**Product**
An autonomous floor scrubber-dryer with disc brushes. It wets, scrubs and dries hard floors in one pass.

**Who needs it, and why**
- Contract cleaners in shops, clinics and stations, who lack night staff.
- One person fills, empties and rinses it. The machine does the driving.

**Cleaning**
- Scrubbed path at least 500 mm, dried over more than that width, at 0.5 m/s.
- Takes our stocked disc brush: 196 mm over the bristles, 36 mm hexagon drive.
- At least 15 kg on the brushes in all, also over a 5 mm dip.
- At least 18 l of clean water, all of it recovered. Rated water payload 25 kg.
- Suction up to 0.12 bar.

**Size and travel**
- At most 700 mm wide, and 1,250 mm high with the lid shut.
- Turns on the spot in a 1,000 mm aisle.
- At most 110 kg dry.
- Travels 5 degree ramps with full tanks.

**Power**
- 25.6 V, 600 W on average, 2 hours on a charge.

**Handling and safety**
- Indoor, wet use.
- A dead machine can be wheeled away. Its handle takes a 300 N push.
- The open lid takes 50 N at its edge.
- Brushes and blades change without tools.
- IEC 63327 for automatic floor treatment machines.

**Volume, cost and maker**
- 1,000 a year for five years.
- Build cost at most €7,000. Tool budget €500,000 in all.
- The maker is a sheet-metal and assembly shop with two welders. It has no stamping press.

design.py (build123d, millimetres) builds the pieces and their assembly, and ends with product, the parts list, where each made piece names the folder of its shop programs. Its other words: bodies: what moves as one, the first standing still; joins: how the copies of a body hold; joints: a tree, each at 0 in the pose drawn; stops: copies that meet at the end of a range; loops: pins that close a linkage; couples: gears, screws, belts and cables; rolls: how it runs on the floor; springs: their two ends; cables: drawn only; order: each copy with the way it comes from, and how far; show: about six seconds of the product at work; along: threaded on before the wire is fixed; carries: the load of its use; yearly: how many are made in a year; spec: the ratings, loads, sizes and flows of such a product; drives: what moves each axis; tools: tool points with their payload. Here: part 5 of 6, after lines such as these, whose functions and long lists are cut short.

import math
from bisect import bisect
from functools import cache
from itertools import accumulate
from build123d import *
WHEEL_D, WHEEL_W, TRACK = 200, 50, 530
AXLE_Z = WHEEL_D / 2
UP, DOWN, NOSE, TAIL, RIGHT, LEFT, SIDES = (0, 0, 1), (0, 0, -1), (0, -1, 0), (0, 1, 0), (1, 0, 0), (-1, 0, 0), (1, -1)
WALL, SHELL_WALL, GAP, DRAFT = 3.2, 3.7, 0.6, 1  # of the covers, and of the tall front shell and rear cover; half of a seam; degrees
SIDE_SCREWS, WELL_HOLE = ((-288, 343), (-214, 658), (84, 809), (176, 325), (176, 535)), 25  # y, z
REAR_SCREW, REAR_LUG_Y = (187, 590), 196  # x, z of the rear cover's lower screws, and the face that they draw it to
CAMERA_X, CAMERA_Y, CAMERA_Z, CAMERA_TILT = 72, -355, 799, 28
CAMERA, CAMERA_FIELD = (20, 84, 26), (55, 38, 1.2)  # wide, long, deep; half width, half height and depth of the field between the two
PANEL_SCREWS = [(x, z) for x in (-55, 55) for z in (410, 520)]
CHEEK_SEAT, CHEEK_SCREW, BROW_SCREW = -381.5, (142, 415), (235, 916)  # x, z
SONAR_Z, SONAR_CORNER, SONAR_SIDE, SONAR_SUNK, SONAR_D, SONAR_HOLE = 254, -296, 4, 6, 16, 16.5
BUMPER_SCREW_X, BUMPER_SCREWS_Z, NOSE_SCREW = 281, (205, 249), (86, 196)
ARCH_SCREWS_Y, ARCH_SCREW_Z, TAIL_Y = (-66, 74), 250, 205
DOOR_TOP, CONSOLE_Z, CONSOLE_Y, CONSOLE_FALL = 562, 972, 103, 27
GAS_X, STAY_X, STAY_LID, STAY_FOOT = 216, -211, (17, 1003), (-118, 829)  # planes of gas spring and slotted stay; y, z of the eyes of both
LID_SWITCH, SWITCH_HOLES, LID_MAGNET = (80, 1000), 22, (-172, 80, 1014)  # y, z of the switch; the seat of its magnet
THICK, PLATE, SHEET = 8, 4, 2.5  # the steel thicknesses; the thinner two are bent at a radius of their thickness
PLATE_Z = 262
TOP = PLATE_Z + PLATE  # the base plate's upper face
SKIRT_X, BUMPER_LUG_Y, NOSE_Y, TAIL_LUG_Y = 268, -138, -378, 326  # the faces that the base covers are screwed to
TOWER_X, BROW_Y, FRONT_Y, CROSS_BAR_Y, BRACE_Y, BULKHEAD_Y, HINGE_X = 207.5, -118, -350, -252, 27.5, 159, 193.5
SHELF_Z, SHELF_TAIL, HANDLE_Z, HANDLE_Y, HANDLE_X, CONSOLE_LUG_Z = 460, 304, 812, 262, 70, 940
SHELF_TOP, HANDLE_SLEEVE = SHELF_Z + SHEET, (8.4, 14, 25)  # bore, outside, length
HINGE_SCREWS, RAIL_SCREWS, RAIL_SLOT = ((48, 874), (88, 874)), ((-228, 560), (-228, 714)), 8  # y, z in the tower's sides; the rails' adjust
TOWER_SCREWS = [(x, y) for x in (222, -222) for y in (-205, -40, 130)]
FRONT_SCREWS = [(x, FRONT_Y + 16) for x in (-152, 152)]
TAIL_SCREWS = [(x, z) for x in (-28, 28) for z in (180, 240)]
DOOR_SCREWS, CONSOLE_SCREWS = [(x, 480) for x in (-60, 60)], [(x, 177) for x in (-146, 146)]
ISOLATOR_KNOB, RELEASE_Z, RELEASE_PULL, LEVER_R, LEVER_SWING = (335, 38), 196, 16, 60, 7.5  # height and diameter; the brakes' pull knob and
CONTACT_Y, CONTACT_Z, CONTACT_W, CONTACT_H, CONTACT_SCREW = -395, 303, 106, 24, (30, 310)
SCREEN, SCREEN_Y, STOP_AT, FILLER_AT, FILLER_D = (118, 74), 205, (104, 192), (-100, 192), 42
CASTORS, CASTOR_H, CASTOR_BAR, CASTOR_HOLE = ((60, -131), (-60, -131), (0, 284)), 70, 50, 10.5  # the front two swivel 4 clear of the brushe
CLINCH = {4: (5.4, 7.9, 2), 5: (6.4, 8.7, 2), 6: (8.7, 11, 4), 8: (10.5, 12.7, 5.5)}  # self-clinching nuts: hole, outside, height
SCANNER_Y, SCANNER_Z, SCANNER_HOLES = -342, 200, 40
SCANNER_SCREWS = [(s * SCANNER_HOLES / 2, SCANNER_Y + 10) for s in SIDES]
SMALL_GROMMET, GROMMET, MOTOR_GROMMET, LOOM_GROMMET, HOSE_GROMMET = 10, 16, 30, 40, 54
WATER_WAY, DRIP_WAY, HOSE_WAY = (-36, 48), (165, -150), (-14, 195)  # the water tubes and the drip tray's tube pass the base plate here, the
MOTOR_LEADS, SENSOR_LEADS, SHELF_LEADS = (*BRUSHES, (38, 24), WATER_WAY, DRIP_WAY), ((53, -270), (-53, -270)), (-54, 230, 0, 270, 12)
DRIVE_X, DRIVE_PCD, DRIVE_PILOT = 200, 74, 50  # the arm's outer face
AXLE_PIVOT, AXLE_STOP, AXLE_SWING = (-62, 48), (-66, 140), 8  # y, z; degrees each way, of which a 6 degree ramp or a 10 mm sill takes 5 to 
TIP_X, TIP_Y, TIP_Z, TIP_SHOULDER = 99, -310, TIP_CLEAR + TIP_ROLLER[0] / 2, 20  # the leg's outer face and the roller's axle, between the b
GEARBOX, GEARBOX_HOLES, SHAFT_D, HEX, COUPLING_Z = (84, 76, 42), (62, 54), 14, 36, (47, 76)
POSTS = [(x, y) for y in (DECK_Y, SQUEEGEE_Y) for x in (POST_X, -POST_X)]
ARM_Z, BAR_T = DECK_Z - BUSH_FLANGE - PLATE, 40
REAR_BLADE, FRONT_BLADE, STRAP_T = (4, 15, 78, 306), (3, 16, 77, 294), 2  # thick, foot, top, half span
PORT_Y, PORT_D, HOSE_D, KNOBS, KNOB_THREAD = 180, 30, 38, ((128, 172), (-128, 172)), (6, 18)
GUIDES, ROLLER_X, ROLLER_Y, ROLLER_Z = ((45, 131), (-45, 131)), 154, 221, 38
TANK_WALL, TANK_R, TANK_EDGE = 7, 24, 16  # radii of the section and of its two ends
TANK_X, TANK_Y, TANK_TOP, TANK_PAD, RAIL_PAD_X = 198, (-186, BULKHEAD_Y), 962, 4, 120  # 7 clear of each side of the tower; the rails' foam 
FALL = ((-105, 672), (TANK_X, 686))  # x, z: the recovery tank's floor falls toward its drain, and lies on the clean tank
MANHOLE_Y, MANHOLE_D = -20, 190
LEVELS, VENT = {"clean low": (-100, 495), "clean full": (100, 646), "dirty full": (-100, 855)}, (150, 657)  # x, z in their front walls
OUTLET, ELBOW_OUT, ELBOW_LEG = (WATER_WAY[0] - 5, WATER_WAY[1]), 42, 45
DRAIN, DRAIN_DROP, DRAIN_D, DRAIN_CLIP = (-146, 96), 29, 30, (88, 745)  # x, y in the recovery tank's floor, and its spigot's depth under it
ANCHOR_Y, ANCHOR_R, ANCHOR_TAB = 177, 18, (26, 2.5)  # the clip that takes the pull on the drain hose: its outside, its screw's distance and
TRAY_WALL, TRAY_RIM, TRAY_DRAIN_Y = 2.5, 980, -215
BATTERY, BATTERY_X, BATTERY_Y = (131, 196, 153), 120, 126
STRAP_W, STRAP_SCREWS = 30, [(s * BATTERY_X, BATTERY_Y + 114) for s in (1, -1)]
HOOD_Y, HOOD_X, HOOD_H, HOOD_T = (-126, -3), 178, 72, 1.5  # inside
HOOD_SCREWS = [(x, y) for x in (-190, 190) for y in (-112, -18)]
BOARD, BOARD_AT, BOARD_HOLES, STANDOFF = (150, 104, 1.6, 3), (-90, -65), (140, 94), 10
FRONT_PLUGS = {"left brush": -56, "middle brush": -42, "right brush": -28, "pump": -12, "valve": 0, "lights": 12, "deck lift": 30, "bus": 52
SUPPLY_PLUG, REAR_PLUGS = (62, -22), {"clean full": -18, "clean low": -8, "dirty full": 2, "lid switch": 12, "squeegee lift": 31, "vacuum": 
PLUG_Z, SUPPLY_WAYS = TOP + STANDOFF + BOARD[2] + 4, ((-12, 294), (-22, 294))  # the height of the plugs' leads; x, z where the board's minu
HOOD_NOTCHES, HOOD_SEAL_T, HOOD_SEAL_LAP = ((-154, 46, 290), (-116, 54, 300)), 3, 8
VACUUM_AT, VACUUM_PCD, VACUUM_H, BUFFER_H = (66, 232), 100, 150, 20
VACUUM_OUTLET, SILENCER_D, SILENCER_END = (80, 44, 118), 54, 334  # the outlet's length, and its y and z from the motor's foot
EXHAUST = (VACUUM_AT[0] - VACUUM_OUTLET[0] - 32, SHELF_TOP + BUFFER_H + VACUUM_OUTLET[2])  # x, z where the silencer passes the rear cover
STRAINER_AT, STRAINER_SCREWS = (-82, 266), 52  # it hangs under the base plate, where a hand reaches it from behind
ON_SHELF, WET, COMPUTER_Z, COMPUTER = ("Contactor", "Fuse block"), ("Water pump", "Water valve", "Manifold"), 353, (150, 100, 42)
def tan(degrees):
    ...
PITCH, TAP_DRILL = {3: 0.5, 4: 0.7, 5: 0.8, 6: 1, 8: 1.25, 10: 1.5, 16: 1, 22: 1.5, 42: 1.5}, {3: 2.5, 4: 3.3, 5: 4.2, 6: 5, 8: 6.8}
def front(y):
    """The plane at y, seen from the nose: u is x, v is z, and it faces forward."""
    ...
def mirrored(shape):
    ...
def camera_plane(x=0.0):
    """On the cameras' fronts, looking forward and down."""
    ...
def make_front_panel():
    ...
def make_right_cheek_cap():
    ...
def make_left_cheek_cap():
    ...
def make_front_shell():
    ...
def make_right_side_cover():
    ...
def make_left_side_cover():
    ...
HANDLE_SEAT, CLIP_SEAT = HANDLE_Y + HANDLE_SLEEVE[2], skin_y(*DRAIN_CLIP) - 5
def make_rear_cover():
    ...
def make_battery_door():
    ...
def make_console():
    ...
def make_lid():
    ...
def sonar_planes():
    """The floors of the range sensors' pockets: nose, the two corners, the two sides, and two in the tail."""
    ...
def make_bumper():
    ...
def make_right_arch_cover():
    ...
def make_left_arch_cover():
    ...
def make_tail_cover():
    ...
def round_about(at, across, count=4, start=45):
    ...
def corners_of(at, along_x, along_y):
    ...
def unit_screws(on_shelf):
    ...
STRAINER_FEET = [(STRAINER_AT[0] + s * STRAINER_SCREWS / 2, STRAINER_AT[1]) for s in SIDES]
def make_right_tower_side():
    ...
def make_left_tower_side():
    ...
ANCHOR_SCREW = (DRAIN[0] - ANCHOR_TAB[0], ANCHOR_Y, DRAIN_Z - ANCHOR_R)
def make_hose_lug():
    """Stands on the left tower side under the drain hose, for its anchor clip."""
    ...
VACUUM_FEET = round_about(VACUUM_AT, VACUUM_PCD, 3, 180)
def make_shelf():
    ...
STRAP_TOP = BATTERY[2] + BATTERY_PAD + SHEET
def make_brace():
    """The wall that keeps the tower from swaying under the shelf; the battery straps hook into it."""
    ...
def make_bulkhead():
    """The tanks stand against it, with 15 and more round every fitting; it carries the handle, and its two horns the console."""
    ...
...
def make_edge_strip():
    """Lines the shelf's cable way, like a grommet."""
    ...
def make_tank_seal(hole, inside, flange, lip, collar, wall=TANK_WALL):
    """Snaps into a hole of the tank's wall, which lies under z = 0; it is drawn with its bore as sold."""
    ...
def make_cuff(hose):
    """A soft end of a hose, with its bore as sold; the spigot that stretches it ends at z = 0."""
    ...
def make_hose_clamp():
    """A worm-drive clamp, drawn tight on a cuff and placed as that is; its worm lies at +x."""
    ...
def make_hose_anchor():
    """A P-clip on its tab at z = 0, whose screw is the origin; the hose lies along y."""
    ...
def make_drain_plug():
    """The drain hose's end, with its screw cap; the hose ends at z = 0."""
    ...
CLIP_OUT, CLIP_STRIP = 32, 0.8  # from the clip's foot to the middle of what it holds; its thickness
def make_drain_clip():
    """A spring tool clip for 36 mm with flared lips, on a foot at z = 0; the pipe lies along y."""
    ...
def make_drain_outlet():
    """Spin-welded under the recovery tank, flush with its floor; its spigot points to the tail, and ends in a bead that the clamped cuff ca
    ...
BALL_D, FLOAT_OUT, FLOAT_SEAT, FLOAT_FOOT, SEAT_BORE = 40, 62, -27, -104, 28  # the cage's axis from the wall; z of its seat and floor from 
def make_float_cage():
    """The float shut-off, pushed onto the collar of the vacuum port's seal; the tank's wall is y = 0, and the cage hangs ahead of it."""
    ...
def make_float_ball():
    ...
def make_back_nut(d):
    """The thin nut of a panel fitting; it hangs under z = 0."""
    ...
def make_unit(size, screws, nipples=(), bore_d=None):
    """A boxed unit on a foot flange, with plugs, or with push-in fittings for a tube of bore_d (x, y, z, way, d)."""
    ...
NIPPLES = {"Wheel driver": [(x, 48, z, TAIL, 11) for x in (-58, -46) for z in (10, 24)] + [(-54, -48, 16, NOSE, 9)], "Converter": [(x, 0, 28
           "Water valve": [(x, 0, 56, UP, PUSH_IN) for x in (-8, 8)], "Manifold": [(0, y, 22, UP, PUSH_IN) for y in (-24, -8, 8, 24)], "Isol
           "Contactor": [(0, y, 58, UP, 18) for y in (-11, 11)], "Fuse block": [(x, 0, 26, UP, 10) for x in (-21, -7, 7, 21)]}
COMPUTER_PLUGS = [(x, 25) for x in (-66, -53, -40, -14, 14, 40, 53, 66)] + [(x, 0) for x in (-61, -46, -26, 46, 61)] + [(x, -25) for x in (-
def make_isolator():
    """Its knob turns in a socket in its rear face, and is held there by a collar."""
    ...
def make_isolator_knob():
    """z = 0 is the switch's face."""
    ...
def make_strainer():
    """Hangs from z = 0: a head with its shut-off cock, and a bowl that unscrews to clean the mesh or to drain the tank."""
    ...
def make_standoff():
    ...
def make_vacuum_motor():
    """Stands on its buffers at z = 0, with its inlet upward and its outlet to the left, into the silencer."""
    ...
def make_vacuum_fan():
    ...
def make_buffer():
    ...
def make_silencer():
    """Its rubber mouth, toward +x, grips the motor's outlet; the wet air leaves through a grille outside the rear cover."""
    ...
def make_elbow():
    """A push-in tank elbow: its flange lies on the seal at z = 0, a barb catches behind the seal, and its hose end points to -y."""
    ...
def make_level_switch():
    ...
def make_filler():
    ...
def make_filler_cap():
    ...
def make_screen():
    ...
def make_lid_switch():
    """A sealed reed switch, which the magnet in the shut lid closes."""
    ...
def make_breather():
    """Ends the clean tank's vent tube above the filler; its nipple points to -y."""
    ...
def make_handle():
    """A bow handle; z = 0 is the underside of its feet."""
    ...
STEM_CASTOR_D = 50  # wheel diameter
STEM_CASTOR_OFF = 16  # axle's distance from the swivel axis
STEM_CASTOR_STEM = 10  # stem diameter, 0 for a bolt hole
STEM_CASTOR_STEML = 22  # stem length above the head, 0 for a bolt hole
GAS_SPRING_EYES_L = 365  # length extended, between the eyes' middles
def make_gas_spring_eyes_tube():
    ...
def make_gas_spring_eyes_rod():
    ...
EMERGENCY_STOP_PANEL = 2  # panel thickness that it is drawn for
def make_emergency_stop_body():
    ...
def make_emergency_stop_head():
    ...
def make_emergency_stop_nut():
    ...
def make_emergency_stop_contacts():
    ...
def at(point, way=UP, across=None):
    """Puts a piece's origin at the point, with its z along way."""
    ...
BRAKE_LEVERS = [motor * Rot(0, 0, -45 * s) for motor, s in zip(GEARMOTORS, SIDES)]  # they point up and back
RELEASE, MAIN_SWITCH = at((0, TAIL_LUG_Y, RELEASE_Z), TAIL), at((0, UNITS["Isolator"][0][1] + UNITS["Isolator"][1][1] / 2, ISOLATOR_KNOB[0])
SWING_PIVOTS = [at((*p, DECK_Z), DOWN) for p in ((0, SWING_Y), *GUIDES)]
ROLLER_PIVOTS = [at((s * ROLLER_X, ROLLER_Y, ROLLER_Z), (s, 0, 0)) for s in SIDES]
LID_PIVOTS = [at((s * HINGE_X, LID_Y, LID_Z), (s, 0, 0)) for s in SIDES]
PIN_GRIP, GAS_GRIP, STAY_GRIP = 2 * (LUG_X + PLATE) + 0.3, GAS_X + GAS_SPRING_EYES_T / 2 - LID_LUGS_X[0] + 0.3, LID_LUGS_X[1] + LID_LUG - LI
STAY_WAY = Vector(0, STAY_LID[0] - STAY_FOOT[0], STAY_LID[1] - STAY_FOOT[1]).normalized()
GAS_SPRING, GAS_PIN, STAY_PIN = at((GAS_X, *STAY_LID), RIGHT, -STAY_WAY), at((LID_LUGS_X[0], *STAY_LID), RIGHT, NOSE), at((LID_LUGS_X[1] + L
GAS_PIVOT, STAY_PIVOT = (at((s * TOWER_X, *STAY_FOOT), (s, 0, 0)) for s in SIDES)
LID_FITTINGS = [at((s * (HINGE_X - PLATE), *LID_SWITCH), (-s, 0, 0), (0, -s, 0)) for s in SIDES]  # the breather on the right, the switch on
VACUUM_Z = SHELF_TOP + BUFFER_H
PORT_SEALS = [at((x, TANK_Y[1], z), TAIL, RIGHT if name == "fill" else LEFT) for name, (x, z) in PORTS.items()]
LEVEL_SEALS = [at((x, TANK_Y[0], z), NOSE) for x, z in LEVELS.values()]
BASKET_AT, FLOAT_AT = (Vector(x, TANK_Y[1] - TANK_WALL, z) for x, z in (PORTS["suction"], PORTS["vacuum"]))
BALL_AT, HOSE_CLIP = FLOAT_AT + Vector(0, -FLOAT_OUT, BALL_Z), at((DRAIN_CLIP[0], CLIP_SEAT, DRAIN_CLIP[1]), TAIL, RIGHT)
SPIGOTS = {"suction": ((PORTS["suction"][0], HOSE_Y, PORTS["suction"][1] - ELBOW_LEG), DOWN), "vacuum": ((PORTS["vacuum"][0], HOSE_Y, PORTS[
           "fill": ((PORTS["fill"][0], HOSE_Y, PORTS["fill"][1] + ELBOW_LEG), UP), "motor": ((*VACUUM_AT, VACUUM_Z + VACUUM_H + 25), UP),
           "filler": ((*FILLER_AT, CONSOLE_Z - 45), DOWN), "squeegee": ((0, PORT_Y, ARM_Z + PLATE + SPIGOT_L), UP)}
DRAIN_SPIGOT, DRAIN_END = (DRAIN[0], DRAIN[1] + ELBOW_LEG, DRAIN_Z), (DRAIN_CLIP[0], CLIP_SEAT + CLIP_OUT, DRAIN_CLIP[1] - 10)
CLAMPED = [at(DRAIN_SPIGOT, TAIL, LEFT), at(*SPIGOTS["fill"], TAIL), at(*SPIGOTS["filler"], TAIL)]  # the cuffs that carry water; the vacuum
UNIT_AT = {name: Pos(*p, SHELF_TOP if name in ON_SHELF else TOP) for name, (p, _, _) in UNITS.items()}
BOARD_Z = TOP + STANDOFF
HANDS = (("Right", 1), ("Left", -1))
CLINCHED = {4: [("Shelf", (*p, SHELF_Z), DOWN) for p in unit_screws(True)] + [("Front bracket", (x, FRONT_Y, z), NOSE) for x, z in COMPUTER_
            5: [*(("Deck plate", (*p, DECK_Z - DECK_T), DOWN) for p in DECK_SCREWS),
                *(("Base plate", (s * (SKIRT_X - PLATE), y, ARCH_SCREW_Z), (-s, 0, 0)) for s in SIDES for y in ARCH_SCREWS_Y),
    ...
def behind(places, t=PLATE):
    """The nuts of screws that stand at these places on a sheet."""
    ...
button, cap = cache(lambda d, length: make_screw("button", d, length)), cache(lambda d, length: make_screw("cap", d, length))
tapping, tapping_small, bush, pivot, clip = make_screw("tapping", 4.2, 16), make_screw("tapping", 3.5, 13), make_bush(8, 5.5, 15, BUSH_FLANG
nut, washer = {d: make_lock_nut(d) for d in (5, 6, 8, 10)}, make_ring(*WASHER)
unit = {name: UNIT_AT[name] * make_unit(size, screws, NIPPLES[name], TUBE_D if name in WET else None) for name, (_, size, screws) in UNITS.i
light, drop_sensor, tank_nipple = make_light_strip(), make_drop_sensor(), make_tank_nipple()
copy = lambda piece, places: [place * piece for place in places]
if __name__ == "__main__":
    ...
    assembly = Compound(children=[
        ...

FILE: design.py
        *copy(button(6, 12), [Pos(*p, TOP + POST_H + CAP_T) for p in POSTS]),  # Spring cap screw with thread lock
        make_swing_arm(),  # Swing arm-1
        Pos(0, PORT_Y, ARM_Z + PLATE) * make_suction_spigot(),  # Suction spigot-1
        *copy(bush, SWING_PIVOTS),  # Swing bush
        *copy(pivot, SWING_PIVOTS),  # Swing pivot
        *copy(nut[6], behind(SWING_PIVOTS)),  # Swing nut
        make_squeegee_body(),  # Squeegee body-1
        make_rear_blade(),  # Rear blade-1
        make_front_blade(),  # Front blade-1
        make_rear_strap(),  # Rear strap-1
        make_front_strap(),  # Front strap-1
        *copy(make_thumb_screw(4, 12, 3), [at(p, way) for p, way in blade_screws(STRAP_T)]),  # Blade screw
        *copy(make_star_knob(), [Pos(*p, ARM_Z + PLATE) for p in KNOBS]),  # Squeegee knob
        *copy(make_roller(40, 10, 11.6, 8.1), [at((s * (ROLLER_X + 6), ROLLER_Y, ROLLER_Z), (1, 0, 0)) for s in SIDES]),  # Squeegee roller
        *copy(make_shoulder_screw(8, 12), ROLLER_PIVOTS),  # Roller pivot
        *copy(nut[6], behind(ROLLER_PIVOTS)),  # Roller nut
        Pos(0, SCANNER_Y, SCANNER_Z) * make_scanner(),  # Laser scanner-1
        *copy(button(4, 12), [Pos(*p, SCANNER_Z + PLATE) for p in SCANNER_SCREWS]),  # Scanner screw
        unit["Wheel driver"],  # Wheel driver-1
        unit["Converter"],  # Converter-1
        unit["Water pump"],  # Water pump-1
        unit["Water valve"],  # Water valve-1
        unit["Manifold"],  # Manifold-1
        UNIT_AT["Isolator"] * make_isolator(),  # Isolator-1
        MAIN_SWITCH * make_isolator_knob(),  # Isolator knob-1
        unit["Contactor"],  # Contactor-1
        unit["Fuse block"],  # Fuse block-1
        *copy(button(4, 8), [Pos(*p, TOP + 3) for p in unit_screws(False)] + [Pos(*p, SHELF_TOP + 3) for p in unit_screws(True)]),  # Unit screw with thread lock
        Pos(*STRAINER_AT, PLATE_Z) * make_strainer(),  # Strainer-1
        *copy(button(4, 8), [at((*p, PLATE_Z - PLATE), DOWN) for p in STRAINER_FEET]),  # Strainer screw with thread lock
        *copy(make_standoff(), [Pos(*p, TOP) for p in corners_of(BOARD_AT, *BOARD_HOLES)]),  # Standoff
        Pos(*BOARD_AT, BOARD_Z) * make_cleaning_board(),  # Cleaning board-1
        *copy(button(3, 6), [Pos(*p, BOARD_Z + BOARD[2]) for p in corners_of(BOARD_AT, *BOARD_HOLES)]),  # Board screw
        make_electronics_hood(),  # Electronics hood-1
        Location(front(HOOD_Y[0] - HOOD_T)) * make_front_hood_seal(),  # Front hood seal-1
        Location(front(HOOD_Y[1] + HOOD_T + HOOD_SEAL_T)) * make_rear_hood_seal(),  # Rear hood seal-1
        *copy(button(4, 8), [Pos(*p, TOP + HOOD_T) for p in HOOD_SCREWS]),  # Hood screw
        *copy(make_battery(), [Pos(s * BATTERY_X, BATTERY_Y, TOP) for s in SIDES]),  # Battery
        *copy(make_pad(25, 150, 3), [at((s * BATTERY_X, BATTERY_Y, TOP + STRAP_TOP - SHEET), DOWN, RIGHT) for s in SIDES]),  # Battery pad
        *copy(make_battery_strap(), [Pos(s * BATTERY_X, BATTERY_Y, TOP) for s in SIDES]),  # Battery strap
        *copy(button(6, 12), [Pos(*p, TOP + SHEET) for p in STRAP_SCREWS]),  # Strap screw
        make_right_tower_side(),  # Right tower side-1
        make_left_tower_side(),  # Left tower side-1
        make_shelf(),  # Shelf-1
        make_brace(),  # Brace-1
        Pos(*HOSE_WAY, SHELF_Z) * make_grommet(HOSE_GROMMET, SHEET),  # Hose grommet-1
        make_edge_strip(),  # Edge strip-1
        make_bulkhead(),  # Bulkhead-1
        make_camera_bracket(),  # Camera bracket-1
        make_handle_bracket(),  # Handle bracket-1
        make_hose_lug(),  # Hose lug-1
        *copy(button(6, 12), [Pos(*p, TOP + SHEET) for p in TOWER_SCREWS]),  # Tower screw
        make_clean_tank(),  # Clean water tank-1
        make_recovery_tank(),  # Recovery tank-1
        at((*OUTLET, SHELF_TOP), DOWN) * tank_nipple,  # Tank nipple-1
        at((VENT[0], TANK_Y[0], VENT[1]), NOSE) * tank_nipple,  # Tank nipple-2
        Pos(*DRAIN, FALL[0][1]) * make_drain_outlet(),  # Drain outlet-1
        *copy(make_tank_rail(), [Pos(0, 0, z) for _, z in RAIL_SCREWS]),  # Tank rail
        *copy(make_pad(80, 25, 6), [at((s * RAIL_PAD_X, TANK_Y[0] - TANK_PAD, z), TAIL, RIGHT) for _, z in RAIL_SCREWS for s in SIDES]),  # Tank pad
        *copy(button(5, 8), [at((s * TOWER_X, *p), (s, 0, 0)) for s in SIDES for p in RAIL_SCREWS]),  # Rail screw
        make_right_hinge_bracket(),  # Right hinge bracket-1
        make_left_hinge_bracket(),  # Left hinge bracket-1
        *copy(button(6, 12), [at((s * TOWER_X, *p), (s, 0, 0)) for s in SIDES for p in HINGE_SCREWS]),  # Hinge screw
        *copy(make_tank_seal(PORT_HOLE, HOSE_D - 1.6, 3, 1.35, SEAL_COLLAR), PORT_SEALS),  # Port seal
        *copy(make_elbow(), [p * Pos(0, 0, SEAL_FLANGE) for p in PORT_SEALS]),  # Tank elbow
        *copy(make_cuff(HOSE_D), [at(*spigot) for spigot in SPIGOTS.values()]),  # Hose cuff
        at(DRAIN_SPIGOT, TAIL) * make_cuff(DRAIN_D),  # Drain cuff-1
        *copy(make_hose_clamp(), CLAMPED),  # Hose clamp
        Pos(ANCHOR_SCREW) * make_hose_anchor(),  # Hose anchor-1
        Pos(ANCHOR_SCREW) * Pos(0, 0, ANCHOR_TAB[1]) * button(6, 12),  # Anchor screw-1
        Pos(DRAIN_END) * make_drain_plug(),  # Drain plug-1
        HOSE_CLIP * make_drain_clip(),  # Drain clip-1
        HOSE_CLIP * Pos(0, 0, CLIP_STRIP) * tapping,  # Drain clip screw-1
        *copy(make_tank_seal(LEVEL_HOLE, 15, 3, 1, 4), LEVEL_SEALS),  # Level seal
        *copy(make_level_switch(), [p * Pos(0, 0, SEAL_FLANGE) for p in LEVEL_SEALS]),  # Level switch
        at(BASKET_AT, NOSE, (-1, 0, tan(60))) * make_cage(),  # Debris basket-1
        Pos(FLOAT_AT) * make_float_cage(),  # Float cage-1
        Pos(BALL_AT) * make_float_ball(),  # Float ball-1
        Pos(BALL_AT) * Pos(0, 0, -BALL_D / 2) * make_ring(47, 58, FLOAT_SEAT - FLOAT_FOOT - 4),  # Air filter-1
        make_drip_tray(),  # Drip tray-1

        Pos(0, MANHOLE_Y, TANK_TOP + TRAY_WALL) * make_tank_seal(MANHOLE_D, MANHOLE_D - 2 * GASKET, 8, 1, 3, TANK_WALL + TRAY_WALL),  # Tank gasket-1
        Pos(0, MANHOLE_Y, TANK_TOP + TRAY_WALL + SEAL_FLANGE) * make_tank_cover(),  # Tank cover-1
        *copy(make_buffer(), [Pos(*p, SHELF_TOP) for p in VACUUM_FEET]),  # Vacuum buffer
        *copy(button(6, 8), [at((*p, SHELF_Z), DOWN) for p in VACUUM_FEET]),  # Buffer screw with thread lock
        Pos(*VACUUM_AT, VACUUM_Z) * make_vacuum_motor(),  # Vacuum motor-1
        Pos(*VACUUM_AT, VACUUM_Z) * make_vacuum_fan(),  # Vacuum fan-1
        *copy(nut[6], [Pos(*p, VACUUM_Z + 8) for p in VACUUM_FEET]),  # Vacuum nut
        at((EXHAUST[0], VACUUM_AT[1] + VACUUM_OUTLET[1], EXHAUST[1]), TAIL, RIGHT) * make_silencer(),  # Silencer-1
        *copy(make_camera(), [Location(camera_plane(s * CAMERA_X).offset(1)) for s in SIDES]),  # Depth camera
        *copy(make_camera_glass(), [Location(camera_plane(s * CAMERA_X).offset(1)) for s in SIDES]),  # Camera window
        *copy(button(3, 6), [at(p, -camera_plane().z_dir) for p in camera_screws()]),  # Camera screw
        LID_FITTINGS[0] * make_breather(),  # Breather-1
        LID_FITTINGS[1] * make_lid_switch(),  # Lid switch-1
        *copy(button(3, 8), [p * Pos(s * SWITCH_HOLES / 2, 0, 5) for p in LID_FITTINGS for s in SIDES]),  # Switch screw
        make_bumper(),  # Bumper-1
        make_safety_edge(),  # Safety edge-1
        *copy(button(5, 10), [at((s * BUMPER_SCREW_X, BUMPER_LUG_Y - WALL, z), NOSE) for s in SIDES for z in BUMPER_SCREWS_Z] + [at((s * NOSE_SCREW[0], NOSE_Y - WALL, NOSE_SCREW[1]), NOSE) for s in SIDES]),  # Bumper screw
        make_right_arch_cover(),  # Right arch cover-1
        make_left_arch_cover(),  # Left arch cover-1
        *copy(button(5, 10), [at((s * (SKIRT_X + WALL), y, ARCH_SCREW_Z), (s, 0, 0)) for s in SIDES for y in ARCH_SCREWS_Y]),  # Arch screw
        make_tail_cover(),  # Tail cover-1
        *copy(button(5, 10), [at((x, TAIL_LUG_Y + WALL, z), TAIL) for x, z in TAIL_SCREWS]),  # Tail screw
        *copy(make_sonar(), [Location(p) for p in sonar_planes()]),  # Range sensor
        *copy(make_back_nut(SONAR_D), [Location(p.offset(-WALL)) for p in sonar_planes()]),  # Range sensor nut
        make_dock_sensor(),  # Docking sensor-1
        make_front_shell(),  # Front shell-1
        make_front_panel(),  # Front panel-1
        make_front_bracket(),  # Front bracket-1
        make_right_cheek_cap(),  # Right cheek cap-1
        make_left_cheek_cap(),  # Left cheek cap-1
        drop_sensor,  # Right drop sensor-1
        mirrored(drop_sensor),  # Left drop sensor-1
        light,  # Right light strip-1
        mirrored(light),  # Left light strip-1
        *copy(button(5, 40), [at((s * CHEEK_SCREW[0], CHEEK_SEAT, CHEEK_SCREW[1]), NOSE) for s in SIDES]),  # Cheek screw
        *copy(button(5, 10), [at((s * BROW_SCREW[0], BROW_Y - 5, BROW_SCREW[1]), NOSE) for s in SIDES]),  # Brow screw
        *copy(tapping, [at((x, FRONT_Y + SHEET, z), TAIL) for x, z in PANEL_SCREWS]),  # Panel screw
        at((0, CONTACT_Y, CONTACT_Z), NOSE, (1, 0, 0)) * make_charging_contact(),  # Charging contact-1
        *copy(cap(5, 12), [at((s * CONTACT_SCREW[0], CONTACT_Y + 5, CONTACT_SCREW[1]), TAIL) for s in SIDES]),  # Contact screw
        at((0, FRONT_Y + SHEET, COMPUTER_Z), TAIL, (1, 0, 0)) * make_unit(COMPUTER, (COMPUTER[0] + 12, 0), [(*p, COMPUTER[2], UP, 9) for p in COMPUTER_PLUGS]),  # Navigation computer-1
        *copy(button(4, 8), [at((x, FRONT_Y + SHEET + 3, z), TAIL) for x, z in COMPUTER_SCREWS]),  # Computer screw
        *copy(button(5, 10), [at((*p, PLATE_Z), DOWN) for p in FRONT_SCREWS]),  # Front bracket screw
        make_rear_cover(),  # Rear cover-1
        *copy(button(5, 10), [at((s * REAR_SCREW[0], REAR_LUG_Y + WALL, REAR_SCREW[1]), TAIL) for s in SIDES]),  # Rear cover screw
        at((0, HANDLE_SEAT, HANDLE_Z), TAIL, (1, 0, 0)) * make_handle(),  # Handle-1
        *copy(make_ring(*HANDLE_SLEEVE), [at((s * HANDLE_X, HANDLE_Y, HANDLE_Z), TAIL) for s in SIDES]),  # Handle sleeve
        *copy(cap(8, 50), [at((s * HANDLE_X, HANDLE_SEAT + 12, HANDLE_Z), TAIL) for s in SIDES]),  # Handle screw
        make_battery_door(),  # Battery door-1
        *copy(make_thumb_screw(5, 10, 22), [at((x, SHELF_TAIL + WALL, z), TAIL) for x, z in DOOR_SCREWS]),  # Door screw
        make_console(),  # Console-1
        *copy(button(5, 10), [Pos(*p, CONSOLE_LUG_Z + WALL) for p in CONSOLE_SCREWS]),  # Console screw
        Pos(0, SCREEN_Y, CONSOLE_Z) * make_screen(),  # Touch screen-1
        Pos(*STOP_AT, CONSOLE_Z) * make_emergency_stop_body(),  # Emergency stop button body-1
        Pos(*STOP_AT, CONSOLE_Z) * make_emergency_stop_head(),  # Emergency stop button head-1
        Pos(*STOP_AT, CONSOLE_Z - WALL + EMERGENCY_STOP_PANEL) * make_emergency_stop_nut(),  # Emergency stop button nut-1
        Pos(*STOP_AT, CONSOLE_Z) * make_emergency_stop_contacts(),  # Emergency stop button contacts-1
        Pos(*FILLER_AT, CONSOLE_Z) * make_filler(),  # Filler neck-1
        Pos(*FILLER_AT, CONSOLE_Z - WALL) * make_back_nut(FILLER_D),  # Filler nut-1
        Pos(*FILLER_AT, CONSOLE_Z) * make_filler_cap(),  # Filler cap-1
        make_right_side_cover(),  # Right side cover-1
        make_left_side_cover(),  # Left side cover-1
        *copy(button(5, 8), [at((s * (TOWER_X + WALL), y, z), (s, 0, 0)) for s in SIDES for y, z in SIDE_SCREWS]),  # Side cover screw
        make_lid(),  # Lid-1
        at(LID_MAGNET, DOWN) * make_ring(4, 12, 3),  # Lid magnet-1
        at(LID_MAGNET, DOWN) * Pos(0, 0, 3) * tapping_small,  # Lid magnet screw-1
        *copy(make_lid_sleeve(), LID_PIVOTS),  # Lid sleeve
        *copy(button(5, 16), [p * Pos(0, 0, SLEEVE_L + SLEEVE_HEAD[1]) for p in LID_PIVOTS]),  # Lid screw with thread lock
        GAS_SPRING * make_gas_spring_eyes_tube(),  # Gas spring tube-1
        GAS_SPRING * Pos(STAY_L - GAS_SPRING_EYES_L, 0, 0) * make_gas_spring_eyes_rod(),  # Gas spring rod-1
        GAS_PIVOT * make_ring(6.2, 10, 5),  # Gas spring spacer-1
        GAS_PIVOT * make_shoulder_screw(6, 12),  # Gas spring pivot-1
        behind([GAS_PIVOT], SHEET)[0] * nut[5],  # Gas spring nut-1
        GAS_PIN * make_pin(GAS_GRIP),  # Gas spring pin-1
        at((STAY_X - PLATE / 2, *STAY_LID), RIGHT, -STAY_WAY) * make_lid_stay(),  # Lid stay-1
        STAY_PIVOT * bush,  # Stay bush-1
        STAY_PIVOT * pivot,  # Stay pivot-1
        behind([STAY_PIVOT], SHEET)[0] * nut[6],  # Stay nut-1
        STAY_PIN * make_pin(STAY_GRIP),  # Stay pin-1
        *copy(clip, [GAS_PIN * Pos(0, 0, GAS_GRIP + 0.025), STAY_PIN * Pos(0, 0, STAY_GRIP + 0.025)]),  # Stay clip
    ])


# ================================================================ product
def some(name, first, last=None):
    return [f"{name}-{k}" for k in (range(first, last + 1) if last else range(1, first + 1))]


def ones(*names):
    return [f"{name}-1" for name in names]


def made(material, finish, *names):
    return {name: {"folder": name.lower().replace(" ", "_"), "material": material, "finish": finish} for name in names}


def bought(what, finish=None, material=None, grams=None, threads=None):
    return {k: v for k, v in dict(bought=what, finish=finish, material=material, grams=grams, threads=threads).items() if v}


def screws(what, *names):
    return {name: {"bought": what} for name in names}


def threads(d, points, z0, z1, male=False):
    return [{"male": male, "d": d, "pitch": PITCH[d], "from": [*p, z0], "to": [*p, z1]} for p in points]


def put(copies, way=None, travel=None, **words):
    step = {"put": [copies] if isinstance(copies, str) else copies, **words}
    return {**step, "from": list(way), "travel": travel} if way else step


def group(name, *steps):
    return {"group": name, "steps": list(steps)}


def routed(copies, *moves):
    """Its way out, in straight moves."""
    return put(copies, path=[list(move) for move in moves])


def sided(name, count, travel):
    """Copies that come in from the right and, as many, from the left."""
    return [put(some(name, count * k + 1, count * (k + 1)), (s, 0, 0), travel) for k, s in enumerate(SIDES)]


def hinge(name, on, moves, point, axis=(1, 0, 0), **words):
    return {"name": name, "type": "hinge", "on": on, "moves": moves, "at": list(point), "axis": list(axis), **words}


def slide(name, on, moves, point, axis, low, high, **words):
    return {**hinge(name, on, moves, point, axis, range=[low, high], **words), "type": "slide"}


def cable(d, finish, *way, start="chassis", body="chassis", stops=3, pulled_by=None):
    """Laid from corner to corner in bends of 3.3 diameters; its last corner and its end move with body, the rest with start; a pull cable begins on what pulls it."""
    way, through = [Vector(p) for p in way], []
    legs = [(b - a).normalized() for a, b in zip(way, way[1:])]
    for corner, a, b in zip(way[1:], legs, legs[1:]):
        reach = 3.3 * d * tan(a.get_angle(b) / 2)
        through += [(corner - a * reach, a), (corner + b * reach, b)]
    through = [(way[0], legs[0]), *through, (way[-1], legs[-1])]
    carriers = [pulled_by or start] + [start] * (len(through) - stops - 1) + [body] * stops
    return {"d": d, "finish": finish, "through": [[on, [round(v, 2) for v in p], [round(v, 3) for v in heading]] for on, (p, heading) in zip(carriers[-len(through):], through)]}


def twin(*way):
    """The two leads of a switch, side by side."""
    return [cable(1.8, GREY, *(Vector(p) + Vector(s, 0.3 * s, 0.6 * s) for p in way)) for s in SIDES]


def over(start, z, end):
    """Up from one point, across at height z, and down to the other."""
    start, end = tuple(start), tuple(end)
    return start, (*start[:2], z), (*end[:2], z), end


def nipple(name, k):
    *p, way, _ = NIPPLES[name][k]
    return tuple(UNIT_AT[name].position + Vector(p) + Vector(way) * 12)


def from_board(name, out=31):
    """A plug of the cleaning board, and the first corner in front of it, outside the hood."""
    x, edge = (FRONT_PLUGS[name], -1) if name in FRONT_PLUGS else (REAR_PLUGS[name], 1)
    return [(BOARD_AT[0] + x, BOARD_AT[1] + edge * (BOARD[1] / 2 + reach), PLUG_Z) for reach in (0, out)]


def from_computer(x, under, y=-276):
    return [(x, v, COMPUTER_Z - under) for v in (FRONT_Y + SHEET + COMPUTER[2] + 12, y)]


def rising(start, z, *rest):
    """From a plug's first corner up or down to height z, and on."""
    return (*start, (*start[-1][:2], z), *rest)


def dropping(start, z, end):
    return rising(start, z, (*end[:2], z), end)


MIDDLE = [(0, 0)]
GEARMOTOR = "planetary gear motor 20:1, brushless 24 V 200 W, 10 N m at its hollow output, with spring brake 1 N m, its release lever and switch, and 1024-line encoder, IP65"
BRUSH_MOTOR = "planetary gear motor 15:1, 24 V 100 W, 200 rpm, 4 N m, sealed, with suppression capacitors"
ACTUATOR = "electric linear actuator 24 V, 750 N, 15 mm/s, stroke 50, self-locking, Hall encoder and end switches, IP65"
CASTOR, STOP = "swivel castor, heavy duty, 50 x 20 polyurethane, offset 16, M10 x 22, 100 kg", "emergency stop button 22 mm, 40 mm head, twist release, 2 NC"
GAS_UNIT = "gas spring with eyes 6/15, stroke 150, length 365, 20 N"
BRUSH_UNIT = "disc brush 170/196, PP bristles, hexagon 36 drive with steel plate"
VACUUM_UNIT = "tangential bypass vacuum motor, brushless 24 V 200 W, 15000 rpm, soft start"
CAMERA_UNIT, FILLER = "stereo depth camera, USB 3, 5 V 2 W", "filler neck for 38 mm hose with vented cap"
RELEASE_UNIT, FLOAT_UNIT = "pull cable control with twist lock, 20 mm stroke, M16 x 1 barrel", "ball float shut-off for a 38 mm port"
ISOLATOR = "battery main switch with 80 A circuit breaker, 48 V DC, booted studs, IP67"
pieces = {
    **made("mild steel S235", "black paint", "Base plate", "Right drive bracket", "Left drive bracket", "Gusset", "Link plate", "Castor bar", "Tail bracket", "Tail strut", "Nose bracket", "Wheel cap", "Axle arm", "Axle tube", "Castor arm", "Roller leg"),
    **made("mild steel S235", "dark grey paint", "Right tower side", "Left tower side", "Shelf", "Bulkhead", "Camera bracket", "Handle bracket", "Front bracket", "Brace", "Hose lug"),
    **made("mild steel S235", "blackened steel", "Deck cradle", "Squeegee cradle", "Lug", "Yoke"), **made("mild steel S235", "zinc steel", "Battery strap", "Link", "Lid stay", "Tank rail", "Right hinge bracket", "Left hinge bracket"),
    **made("ABS", "white plastic", "Front shell", "Right cheek cap", "Left cheek cap", "Right side cover", "Left side cover", "Rear cover", "Battery door"),
    **made("ABS", "#4a4a4c plastic", "Bumper", "Right arch cover", "Left arch cover", "Tail cover"), **made("ABS", "#353537 plastic", "Front panel", "Console"),
    **made("HDPE", "#e30d14 plastic", "Lid"), **made("HDPE", "#c9ced2 plastic", "Clean water tank"), **made("HDPE", "#6d7278 plastic", "Recovery tank"),
    **made("PP", "#2c2f30 plastic", "Deck cover", "Tank cover", "Drip tray"), **made("PP", "#e6c53c plastic", "Guard bar"),
    "Debris basket": {"folder": "cage", "material": "PP", "finish": "#2c2f30 plastic"},
    **made("aluminium 5052-H32", "aluminium", "Electronics hood"), **made("aluminium 5052-H32", "black paint", "Deck plate"), **made("aluminium 6061-T6", "aluminium", "Bearing housing", "Squeegee body", "Coupling", "Spring cap"),
    **made("aluminium A380", "aluminium", "Wheel hub"), **made("rubber NR", "#33332f rubber", "Tyre"), **made("rubber NR", "#c79c6e rubber", "Rear blade", "Front blade"),
    **made("stainless steel 303", "stainless steel", "Axle", "Post", "Lid sleeve"),
    **made("stainless steel 304", "stainless steel", "Swing arm", "Suction spigot", "Rear strap", "Front strap", "Spring", "Squeegee spring"), **made("rubber EPDM", "black rubber", "Front hood seal", "Rear hood seal"), **made("FR4", "green", "Cleaning board"),
    **screws("ISO7380 M3x6", "Board screw", "Camera screw"), **screws("ISO7380 M3x8", "Switch screw"), **screws("ISO7380 M4x8", "Unit screw with thread lock", "Strainer screw with thread lock", "Hood screw", "Computer screw"),
    **screws("ISO7380 M4x12", "Scanner screw"), **screws("ISO7380 M5x8", "Side cover screw", "Rail screw"), **screws("ISO7380 M5x12", "Coupling screw with thread lock"),
    **screws("ISO7380 M5x10", "Deck cover screw", "Bumper screw", "Arch screw", "Tail screw", "Brow screw", "Console screw", "Front bracket screw", "Rear cover screw"), **screws("ISO7380 M5x16", "Lid screw with thread lock"), **screws("ISO7380 M5x40", "Cheek screw"),
    **screws("ISO7380 M6x8", "Buffer screw with thread lock"), **screws("ISO7380 M6x12", "Spring cap screw with thread lock", "Strap screw", "Tower screw", "Hinge screw", "Anchor screw"), **screws("ISO7380 M6x16", "Cradle screw"),
    **screws("ISO7380 M8x12", "Post screw with thread lock"), **screws("ISO7089 M8", "Post washer"), **screws("ISO4762 M5x12", "Gearmotor screw with thread lock", "Contact screw"),
    **screws("ISO4762 M6x25", "Housing screw with thread lock"), **screws("ISO4762 M8x20", "Wheel screw with thread lock"), **screws("ISO4762 M8x50", "Handle screw"),
    **screws("TAPPING 4.2x16", "Panel screw", "Drain clip screw"), **screws("TAPPING 3.5x13", "Guard screw", "Lid magnet screw"), **{f"M{d} clinch nut": {"bought": f"CLINCH M{d}"} for d in (4, 5, 6)},
    "M8 clinch nut": bought("self-clinching nut M8 for a 10.5 hole", "zinc steel", "steel", threads=threads(8, MIDDLE, -0.9, CLINCH[8][2])),
    **screws("ISO7040 M5", "Gas spring nut"), **screws("ISO7040 M6", "Link nut", "Swing nut", "Roller nut", "Cradle nut", "Vacuum nut", "Stay nut"), **screws("ISO7040 M8", "Axle stop nut"), **screws("ISO7040 M10", "Castor nut", "Axle nut"),
    **screws("DIN6799 5", "Actuator clip", "Stay clip"), **screws("BEARING 6004", "Bearing outer ring", "Bearing inner ring"),
    **{name: bought(f"shoulder screw 8 x {long}, M6, stainless", "stainless steel", "stainless steel", threads=threads(6, MIDDLE, 0, -11, True)) for name, long in (("Link pivot", 6), ("Swing pivot", 6), ("Stay pivot", 6), ("Roller pivot", 12))},
    "Gas spring pivot": bought("shoulder screw 6 x 12, M5, stainless", "stainless steel", "stainless steel", threads=threads(5, MIDDLE, 0, -9.5, True)), "Gas spring spacer": bought("nylon spacer 6.2 x 10 x 5", "white plastic", "PA6"),
    "Axle pivot": bought("shoulder screw ISO 7379 12 x 10, M10, stainless", "stainless steel", "stainless steel", threads=threads(10, MIDDLE, 0, -16, True)),
    **{name: bought(f"shoulder screw ISO 7379 10 x {long}, M8, stainless", "stainless steel", "stainless steel", threads=threads(8, MIDDLE, 0, -13, True)) for name, long in (("Axle stop", 10), ("Anti-tip axle with thread lock", TIP_SHOULDER))},
    "Anti-tip roller": bought("roller 40 x 18, bore 10, solid nylon, 80 kg", "black plastic", "PA6"),
    "Door screw": bought("knurled thumb screw M5 x 10 with a long neck, stainless", "stainless steel", "stainless steel", threads=threads(5, MIDDLE, 0, -10, True)),
    "Blade screw": bought("knurled thumb screw M4 x 12, stainless", "stainless steel", "stainless steel", threads=threads(4, MIDDLE, 0, -12, True)),
    **{name: bought(f"polymer flanged bush {size}", "#b9a04a plastic", "acetal")
       for name, size in (("Link bush", "8 x 10 x 5.5"), ("Swing bush", "8 x 10 x 5.5"), ("Stay bush", "8 x 10 x 5.5"), ("Yoke bush", "10 x 12 x 15"), ("Axle bush", "12 x 14 x 9"))},
    **{name: bought(f"parallel key DIN 6885 A {size}", "steel", "steel") for name, size in (("Gearbox key", "5 x 5 x 20"), ("Wheel key", "6 x 6 x 20"), ("Brush key", "5 x 5 x 12"))},
    **{name: bought(f"grooved clevis pin 6 x {long}, zinc plated", "zinc steel", "steel") for name, long in (("Actuator pin", 32), ("Stay pin", 16), ("Gas spring pin", 14))},
    "Wheel washer": bought("large washer M8 x 30", "stainless steel", "stainless steel"), "Handle sleeve": bought("steel spacer sleeve 8.4 x 14 x 25", "zinc steel", "steel"),
    "Circlip": bought("shaft circlip DIN 471 20 x 1.2, groove 19 x 1.3", "blackened spring steel", "spring steel", 1.3), "Axle seal": bought("shaft seal 25 x 42 x 7", "black rubber", "rubber NBR"),
    "Battery pad": bought("self-adhesive foam tape 25 x 3", "black rubber", "foam"), "Tank pad": bought("self-adhesive foam tape 25 x 6", "black rubber", "foam"),
    "Edge strip": bought("edge protection strip for 2.5 mm sheet", "black rubber", "rubber EPDM"),
    **{name: bought(f"cable grommet {d}/{d - 5}", "black rubber", "rubber EPDM")
       for name, d in (("Small grommet", SMALL_GROMMET), ("Grommet", GROMMET), ("Motor grommet", MOTOR_GROMMET), ("Loom grommet", LOOM_GROMMET), ("Hose grommet", HOSE_GROMMET))},
    "Magnet": bought("ferrite pot magnet 32 x 7, counterbored for M5, 72 N pull", "zinc steel", "ferrite", 27),
    "Lid magnet": bought("neodymium ring magnet 12 x 4 x 3, epoxy coated", "black", "neodymium", 2),
    "Castor head": bought(CASTOR, "zinc steel", "zinc steel", 60, threads(STEM_CASTOR_STEM, MIDDLE, 0, STEM_CASTOR_STEML, True)), "Castor fork": bought(CASTOR, "zinc steel", "zinc steel", 95), "Castor wheel": bought(CASTOR, "grey", "TPU", 50),
    "Wheel gearbox": bought(GEARMOTOR, "aluminium", "steel", 1100, threads(6, round_about((0, 0), DRIVE_PCD), 0, -10)), "Wheel gearbox output": bought(GEARMOTOR, "steel", "steel", 90),
    "Wheel motor": bought(GEARMOTOR, "black paint", "steel", 1150), "Wheel brake": bought(GEARMOTOR, "zinc steel", "steel", 350), "Wheel encoder": bought(GEARMOTOR, "black plastic", "PA6", 40),
    "Brake lever": bought(GEARMOTOR, "zinc steel", "steel", 40), "Brake release knob": bought(RELEASE_UNIT, "#e6c53c plastic", "PA6", 20),
    "Brake release": bought(RELEASE_UNIT, "zinc steel", "steel", 70, threads(SONAR_D, MIDDLE, -22, -1, True)), "Brake release nut": bought("back nut M16 x 1, steel", "zinc steel", "steel", threads=threads(SONAR_D, MIDDLE, -5, 0)),
    "Brush gearmotor": bought(BRUSH_MOTOR, "#34383a paint", "steel", 1900, threads(5, corners_of((0, 0), *GEARBOX_HOLES), 0, 10)),
    "Brush shaft": bought(BRUSH_MOTOR, "stainless steel", "stainless steel", 90, threads(5, MIDDLE, SHAFT_END, SHAFT_END + 12)),
    "Brush": bought(BRUSH_UNIT, "#1487cf plastic", "PP", 370), "Brush keeper": bought(BRUSH_UNIT, "zinc steel", "steel", 10),
    "Actuator": bought(ACTUATOR, "aluminium", "aluminium", 670), "Actuator rod": bought(ACTUATOR, "chrome", "stainless steel", 180),
    "Nozzle": bought("jet nozzle 0.8 mm with 0.3 bar drip stop, M8, push-in fitting for 8 mm tube", "white plastic", "acetal", threads=threads(8, MIDDLE, 0, -12, True)), "Nozzle nut": bought("back nut M8, polyamide", "white plastic", "PA6", threads=threads(8, MIDDLE, -5, 0)),
    "Squeegee knob": bought("star knob 32, stainless stud M6 x 20", "#e6c53c plastic", "PA6", 18, threads(6, MIDDLE, 0, -20, True)),
    "Squeegee roller": bought("roller 40 x 10, bore 8, polyurethane on nylon", "grey plastic", "PA6", 14),
    "Laser scanner": bought("planar laser scanner, 270 degrees, Ethernet and two switched field outputs, 12 V 3 W, IP65", "black plastic", "PC", 170, threads(4, [(s * SCANNER_HOLES / 2, 10) for s in SIDES], 0, -9)),
    "Depth camera": bought(CAMERA_UNIT, "aluminium", "aluminium", 68, threads(3, [(0, -22.5), (0, 22.5)], -CAMERA[2], 5 - CAMERA[2])), "Camera window": bought(CAMERA_UNIT, "black", "glass", 3),
    "Range sensor": bought("double ultrasonic range sensor, 12 V, IP67, M16 x 1 barrel", "#2b2b2d plastic", "ABS", 18, threads(SONAR_D, MIDDLE, -12, -1, True)),
    "Range sensor nut": bought("back nut M16 x 1, polyamide", "black plastic", "PA6", threads=threads(SONAR_D, MIDDLE, -5, 0)), "Docking sensor": bought("infrared docking sensor, 5 V, potted", "black plastic", "PC", 6),
    **{f"{side} drop sensor": bought(f"time-of-flight drop sensor, 5 V, {side.lower()}", "#8a8a8c plastic", "PC", 5) for side in ("Right", "Left")},
    **{f"{side} light strip": bought("self-adhesive LED strip 24 V 3 W, opal", "#ffffff plastic", "PC", 10) for side in ("Right", "Left")},
    "Charging contact": bought("sprung charging contact block, 2 poles, 30 V 25 A, with blocking diode", "#1d1d1f plastic", "PA6", 120, threads(5, [(s * CONTACT_SCREW[0], CONTACT_SCREW[1] - CONTACT_Z) for s in SIDES], 0, 8)),
    "Wheel driver": bought("dual brushless servo driver 24 V, 2 x 15 A (30 A peak), CAN, fused outputs for two motors and brakes", "aluminium", "aluminium", 430),
    "Converter": bought("DC-DC converter 24 V to 12 V 6 A, fused, IP67", "aluminium", "aluminium", 200), "Water pump": bought("diaphragm water pump 24 V 12 W, 1.5 l/min, 2 bar, with push-in fittings for 8 mm tube", "black plastic", "PP", 380),
    "Water valve": bought("solenoid water valve 24 V 5 W, normally shut, with push-in fittings for 8 mm tube", "black plastic", "PA6", 110), "Manifold": bought("push-in manifold 1 to 3 for 8 mm tube, 10 bar", "white plastic", "acetal", 35),
    "Contactor": bought("sealed DC contactor 100 A, 12 V coil 6 W with suppressor, mirror contact, booted studs", "black plastic", "PA6", 210), "Fuse block": bought("covered fuse block with two 30 A bolt-in fuses", "black plastic", "PA6", 80),
    "Isolator": bought(ISOLATOR, "black plastic", "PA6", 260), "Isolator knob": bought(ISOLATOR, "red plastic", "PA6", 20),
    "Safety edge": bought("self-adhesive rubber safety edge 26 x 25, switching after 3 mm, with 8.2 kOhm end resistor, IP65", "#4a4a4c rubber", "rubber EPDM", 260),
    "Navigation computer": bought("fanless navigation computer 12 V 25 W with inertial unit, sensor inputs and safety relay, sealed M8 and M12 sockets, IP65", "black paint", "aluminium", 850),
    "Standoff": bought("hexagon standoff M3 x 10, male-female", "brass", "brass", threads=threads(3, MIDDLE, 0, -6, True) + threads(3, MIDDLE, STANDOFF, STANDOFF - 7)),
    "Battery": bought("LiFePO4 battery 12.8 V 50 Ah 640 Wh, U1 case, with protection board, thermistor, CAN charge gauge and shrouded plugs", "#25313f plastic", "ABS", 5400),
    "Tank nipple": bought("spin-weld tank nipple for 8 mm tube", "white plastic", "HDPE"), "Drain outlet": bought("spin-weld tank elbow with a beaded spigot for 38 mm hose", "black plastic", "HDPE"),
    "Strainer": bought("water strainer, 80 mesh, with shut-off cock and screw bowl, push-in fittings for 8 mm tube", "white plastic", "PP", 110), "Breather": bought("tank breather for 8 mm tube, flange mounted", "white plastic", "PP"),
    "Float cage": bought(FLOAT_UNIT, "#e6c53c plastic", "PP"), "Float ball": bought(FLOAT_UNIT, "white plastic", "PP", 12), "Air filter": bought("open-cell foam filter sleeve 47 x 58", "#55585c rubber", "foam", 3),
    "Tank elbow": bought("push-in tank elbow for 38 mm hose", "black plastic", "PP"),
    "Port seal": bought("tank seal for a 38 mm pipe in a 50 mm hole", "black rubber", "rubber EPDM"), "Level seal": bought("compression seal for a float switch in a 23 mm hole", "black rubber", "rubber EPDM"),
    "Tank gasket": bought("closed-cell EPDM edge seal ring for a 190 mm hole", "black rubber", "foam"), "Hose cuff": bought("hose cuff 38 mm", "black rubber", "rubber EPDM"),
    "Drain cuff": bought("hose cuff 38 mm for 30 mm hose", "black rubber", "rubber EPDM"), "Drain plug": bought("drain hose end with screw cap", "black plastic", "PP"), "Drain clip": {**bought("spring tool clip 36 mm, stainless", "stainless steel", "stainless steel"), "flexible": True},
    "Hose clamp": bought("worm-drive hose clamp DIN 3017 32-50 x 9, stainless", "stainless steel", "stainless steel", 20), "Hose anchor": bought("P-clip 30 mm, band 15 wide, rubber-lined stainless steel, M6", "stainless steel", "stainless steel", 21),
    "Level switch": bought("push-in float level switch", "white plastic", "PP", 15), "Silencer": bought("rubber exhaust silencer with a grille, 38 mm", "black rubber", "rubber EPDM", 90),
    "Vacuum motor": bought(VACUUM_UNIT, "zinc steel", "steel", 1700), "Vacuum fan": bought(VACUUM_UNIT, "aluminium", "aluminium", 200),
    "Vacuum buffer": bought("rubber buffer type B 20 x 20, M6 x 18 and M6 female", "black rubber", "steel", 18, threads(6, MIDDLE, 0, 6) + threads(6, MIDDLE, BUFFER_H, BUFFER_H + 18, True)),  # rubber between steel ends
    "Lid switch": bought("sealed reed switch, flange mounted", "black plastic", "PA6", 8), "Handle": bought("aluminium bow handle, 140 centres, 78 high, counterbored for M8", "black paint", "aluminium", 260),
    "Touch screen": bought("5 inch touch screen with power key, 12 V 3 W, IP65, with a self-adhesive gasket", "black", "PC", 190),
    "Emergency stop button body": bought(STOP, "yellow plastic", "PA6", 14, threads(22, MIDDLE, -13, -0.5, True)), "Emergency stop button head": bought(STOP, "red plastic", "PA6", 14),
    "Emergency stop button nut": bought(STOP, "grey plastic", "PA6", 4, threads(22, MIDDLE, -8, -2)), "Emergency stop button contacts": bought(STOP, "grey plastic", "PA6", 28),
    "Filler neck": bought(FILLER, "black plastic", "PP", threads=threads(FILLER_D, MIDDLE, -10, -1, True)),
    "Filler nut": bought("back nut M42 x 1.5, polyamide", "black plastic", "PA6", threads=threads(FILLER_D, MIDDLE, -5, 0)), "Filler cap": bought(FILLER, "#1487cf plastic", "PP"),
    "Gas spring tube": bought(GAS_UNIT, "black paint", "steel", 90), "Gas spring rod": bought(GAS_UNIT, "chrome", "steel", 47),
}

bodies, joints, loops, stops, springs, joins, drives, couples = {"chassis": []}, [], [], [], [], [], [], []
CLINCH_NUTS = [(f"M{d} clinch nut-{k}", sheet, way) for d, nuts in CLINCHED.items() for k, (sheet, _, way) in enumerate(nuts, 1)]
first = lambda sheet: sheet if "-" in sheet else f"{sheet}-1"
joins += [[nut, first(sheet), "press"] for nut, sheet, _ in CLINCH_NUTS]
order = [group(name, put(first(name)), *(put(nut, way, 10) for nut, sheet, way in CLINCH_NUTS if sheet == name)) for name in dict.fromkeys(sheet for _, sheet, _ in CLINCH_NUTS)]

joins += [["Base plate-1", name, "weld"] for name in (*ones("Right drive bracket", "Left drive bracket", "Nose bracket", "Tail strut", "Tail bracket"), *some("Link plate", 2), *some("Gusset", 2), *some("Roller leg", 2))]
joins += [["Tail strut-1", "Tail bracket-1", "weld"], *([f"Gusset-{k}", f"{hand} drive bracket-1", "weld"] for k, (hand, _) in enumerate(HANDS, 1))]
joins += [[name, "Base plate-1", "snap"] for name in some("Small grommet", 2) + some("Motor grommet", len(MOTOR_LEADS)) + some("Loom grommet", 2)]
joins += [[name, sheet, "snap"] for name, sheet in zip(some("Grommet", 4), ones("Base plate", "Base plate", "Right drive bracket", "Left drive bracket"))]
order += [group("chassis", put("@Base plate"), *(put(name, DOWN, 220) for name in ("@Right drive bracket", "@Left drive bracket", "@Nose bracket", "Tail strut-1", "@Tail bracket", some("Gusset", 2), some("Link plate", 2), some("Roller leg", 2)))),
          put("@chassis"), *sided("Small grommet", 1, 15), put(some("Grommet", 2) + some("Motor grommet", len(MOTOR_LEADS)) + some("Loom grommet", 2), UP, 15), put(some("Grommet", 3, 4), NOSE, 15),
          put(some("Post", 4), UP, 30), put(some("Post washer", 4), DOWN, 220), put(some("Post screw with thread lock", 4), DOWN, 220)]

for k, s in enumerate(SIDES, 1):
    bodies[f"anti-tip roller {k}"] = [f"Anti-tip roller-{k}"]
    joints += [hinge(f"anti-tip roller {k}", "chassis", f"anti-tip roller {k}", (s * (TIP_X + TIP_SHOULDER / 2), TIP_Y, TIP_Z))]
    order += [put(f"Anti-tip roller-{k}", (s, 0, 0), 30), put(f"Anti-tip axle with thread lock-{k}", (s, 0, 0), 40)]

axle_steps, wheel_steps = [put("Axle tube-1"), *sided("Castor arm", 1, 120), put("Castor bar-1", NOSE, 60), *sided("Axle arm", 1, 20), *sided("Axle bush", 1, 15)], []

for k, ((x, y), frame, steps) in enumerate(zip(CASTORS, ("axle", "axle", "chassis"), (axle_steps, axle_steps, order)), 1):
    bodies |= {f"castor fork {k}": [f"Castor fork-{k}"], f"castor wheel {k}": [f"Castor wheel-{k}"]}
    joints += [hinge(f"castor swivel {k}", frame, f"castor fork {k}", (x, y, CASTOR_H), UP), hinge(f"castor roll {k}", f"castor fork {k}", f"castor wheel {k}", (x, y + STEM_CASTOR_OFF, STEM_CASTOR_D / 2))]
    steps += [put([f"Castor {part}-{k}" for part in ("head", "fork", "wheel")], DOWN, 30), put(f"Castor nut-{k}", UP, 25)]

bodies["axle"] = ["Axle tube-1", "Castor bar-1", *some("Housing screw with thread lock", 8), *some("Bearing outer ring", 4)] + [name for piece in (
    "Axle arm", "Axle bush", "Castor arm", "Castor head", "Castor nut", "Wheel gearbox", "Wheel motor", "Wheel brake", "Wheel encoder", "Bearing housing", "Axle seal") for name in some(piece, 2)]
bodies["brake release"] = ["Brake release knob-1"]
joints += [hinge("axle swing", "chassis", "axle", (0, *AXLE_PIVOT), range=[-AXLE_SWING, AXLE_SWING], holds_by="load"),  # the floor sets it
           slide("brake release", "chassis", "brake release", RELEASE.position, TAIL, 0, RELEASE_PULL, holds_by=ones("Brake release", "Brake release knob"))]
stops += [{"joint": "axle swing", "at": s * AXLE_SWING, "between": ones("Axle arm", "Axle stop")} for s in SIDES]
joins += [[arm, name, "weld"] for arm in some("Castor arm", 2) for name in ones("Axle tube", "Castor bar")]
for k, (side, s) in enumerate(zip(("right", "left"), SIDES), 1):
    wheel, lever, out, inside = f"{side} wheel", f"{side} brake lever", (s, 0, 0), (-s, 0, 0)
    inboard, outboard = ([f"Bearing {ring} ring-{n}" for ring in ("inner", "outer")] for n in (2 * k - 1, 2 * k))
    own = lambda *names: [f"{name}-{k}" for name in names]
    bodies[wheel] = own("Wheel hub", "Tyre", "Wheel cap", "Wheel washer", "Wheel screw with thread lock", "Axle", "Circlip", "Gearbox key", "Wheel key", "Wheel gearbox output") + [inboard[0], outboard[0]]
    bodies[lever], yoke = own("Brake lever"), Plane(BRAKE_LEVERS[k - 1] * Pos(0, 0, LEVER_Z))
    joints += [hinge(wheel, "axle", wheel, (s * TRACK / 2, 0, AXLE_Z)), hinge(lever, "axle", lever, yoke.origin, yoke.y_dir, range=[0, LEVER_SWING])]
    couples += [{"follows": lever, "drive": ("brake release", "right brake lever")[k - 1], "ratio": (LEVER_SWING / RELEASE_PULL, 1)[k - 1], "cable": True}]
    drives += [{"joint": wheel, "by": own("Wheel gearbox", "Wheel gearbox output"), "rated": 10, "peak": 20, "speed": 900, "brake": True}]  # rotor, brake disc and code wheel turn inside their cans
    joins += [[*own("Axle arm"), "Axle tube-1", "weld"], [*own("Axle bush", "Axle arm"), "press"], [*own("Tyre", "Wheel hub"), "overmould"], [*own("Axle seal", "Bearing housing"), "press"], [*own("Circlip", "Axle"), "snap"]]
    joins += [[ring[1], f"Bearing housing-{k}", "press"] for ring in (inboard, outboard)] + [[ring[0], f"Axle-{k}", "press"] for ring in (inboard, outboard)]
    # The outboard bearing goes onto the bare axle, against its collar; the inboard one goes in last, with the axle's end on the anvil
    order += [group(f"{side} shaft", put(own("Axle")), put(outboard, inside, 80)),
              group(f"{side} axle", put(own("Bearing housing")), put(f"@{side} shaft", out, 100), put(inboard, inside, 50), put(own("Circlip"), inside, 40), put(own("Axle seal"), out, 45), put(own("Gearbox key", "Wheel key"), UP, 50)),
              group(wheel, put(own("Wheel hub")), put(own("Tyre"), out, 60))]
    axle_steps += [put(own("Wheel gearbox", "Wheel gearbox output", "Wheel motor", "Wheel brake", "Brake lever", "Wheel encoder"), path=[[-s * 4, 0, 0], [0, 150, 0]]),
                   put(f"@{side} axle", out, 130), put(some("Housing screw with thread lock", 4 * k - 3, 4 * k), out, 100)]
    wheel_steps += [put(own("Axle pivot", "Axle stop"), inside, 30), put(own("Axle nut", "Axle stop nut"), out, 20),
                    put(f"@{wheel}", out, 70), *(put(name, out, 30) for name in own("Wheel cap", "Wheel washer", "Wheel screw with thread lock"))]
order += [group("axle", *axle_steps), put("@axle", DOWN, 260), *wheel_steps,
          put(ones("Brake release", "Brake release knob"), TAIL, 50), put("Brake release nut-1", NOSE, 40)]

deck_steps = [put("@Deck plate")]
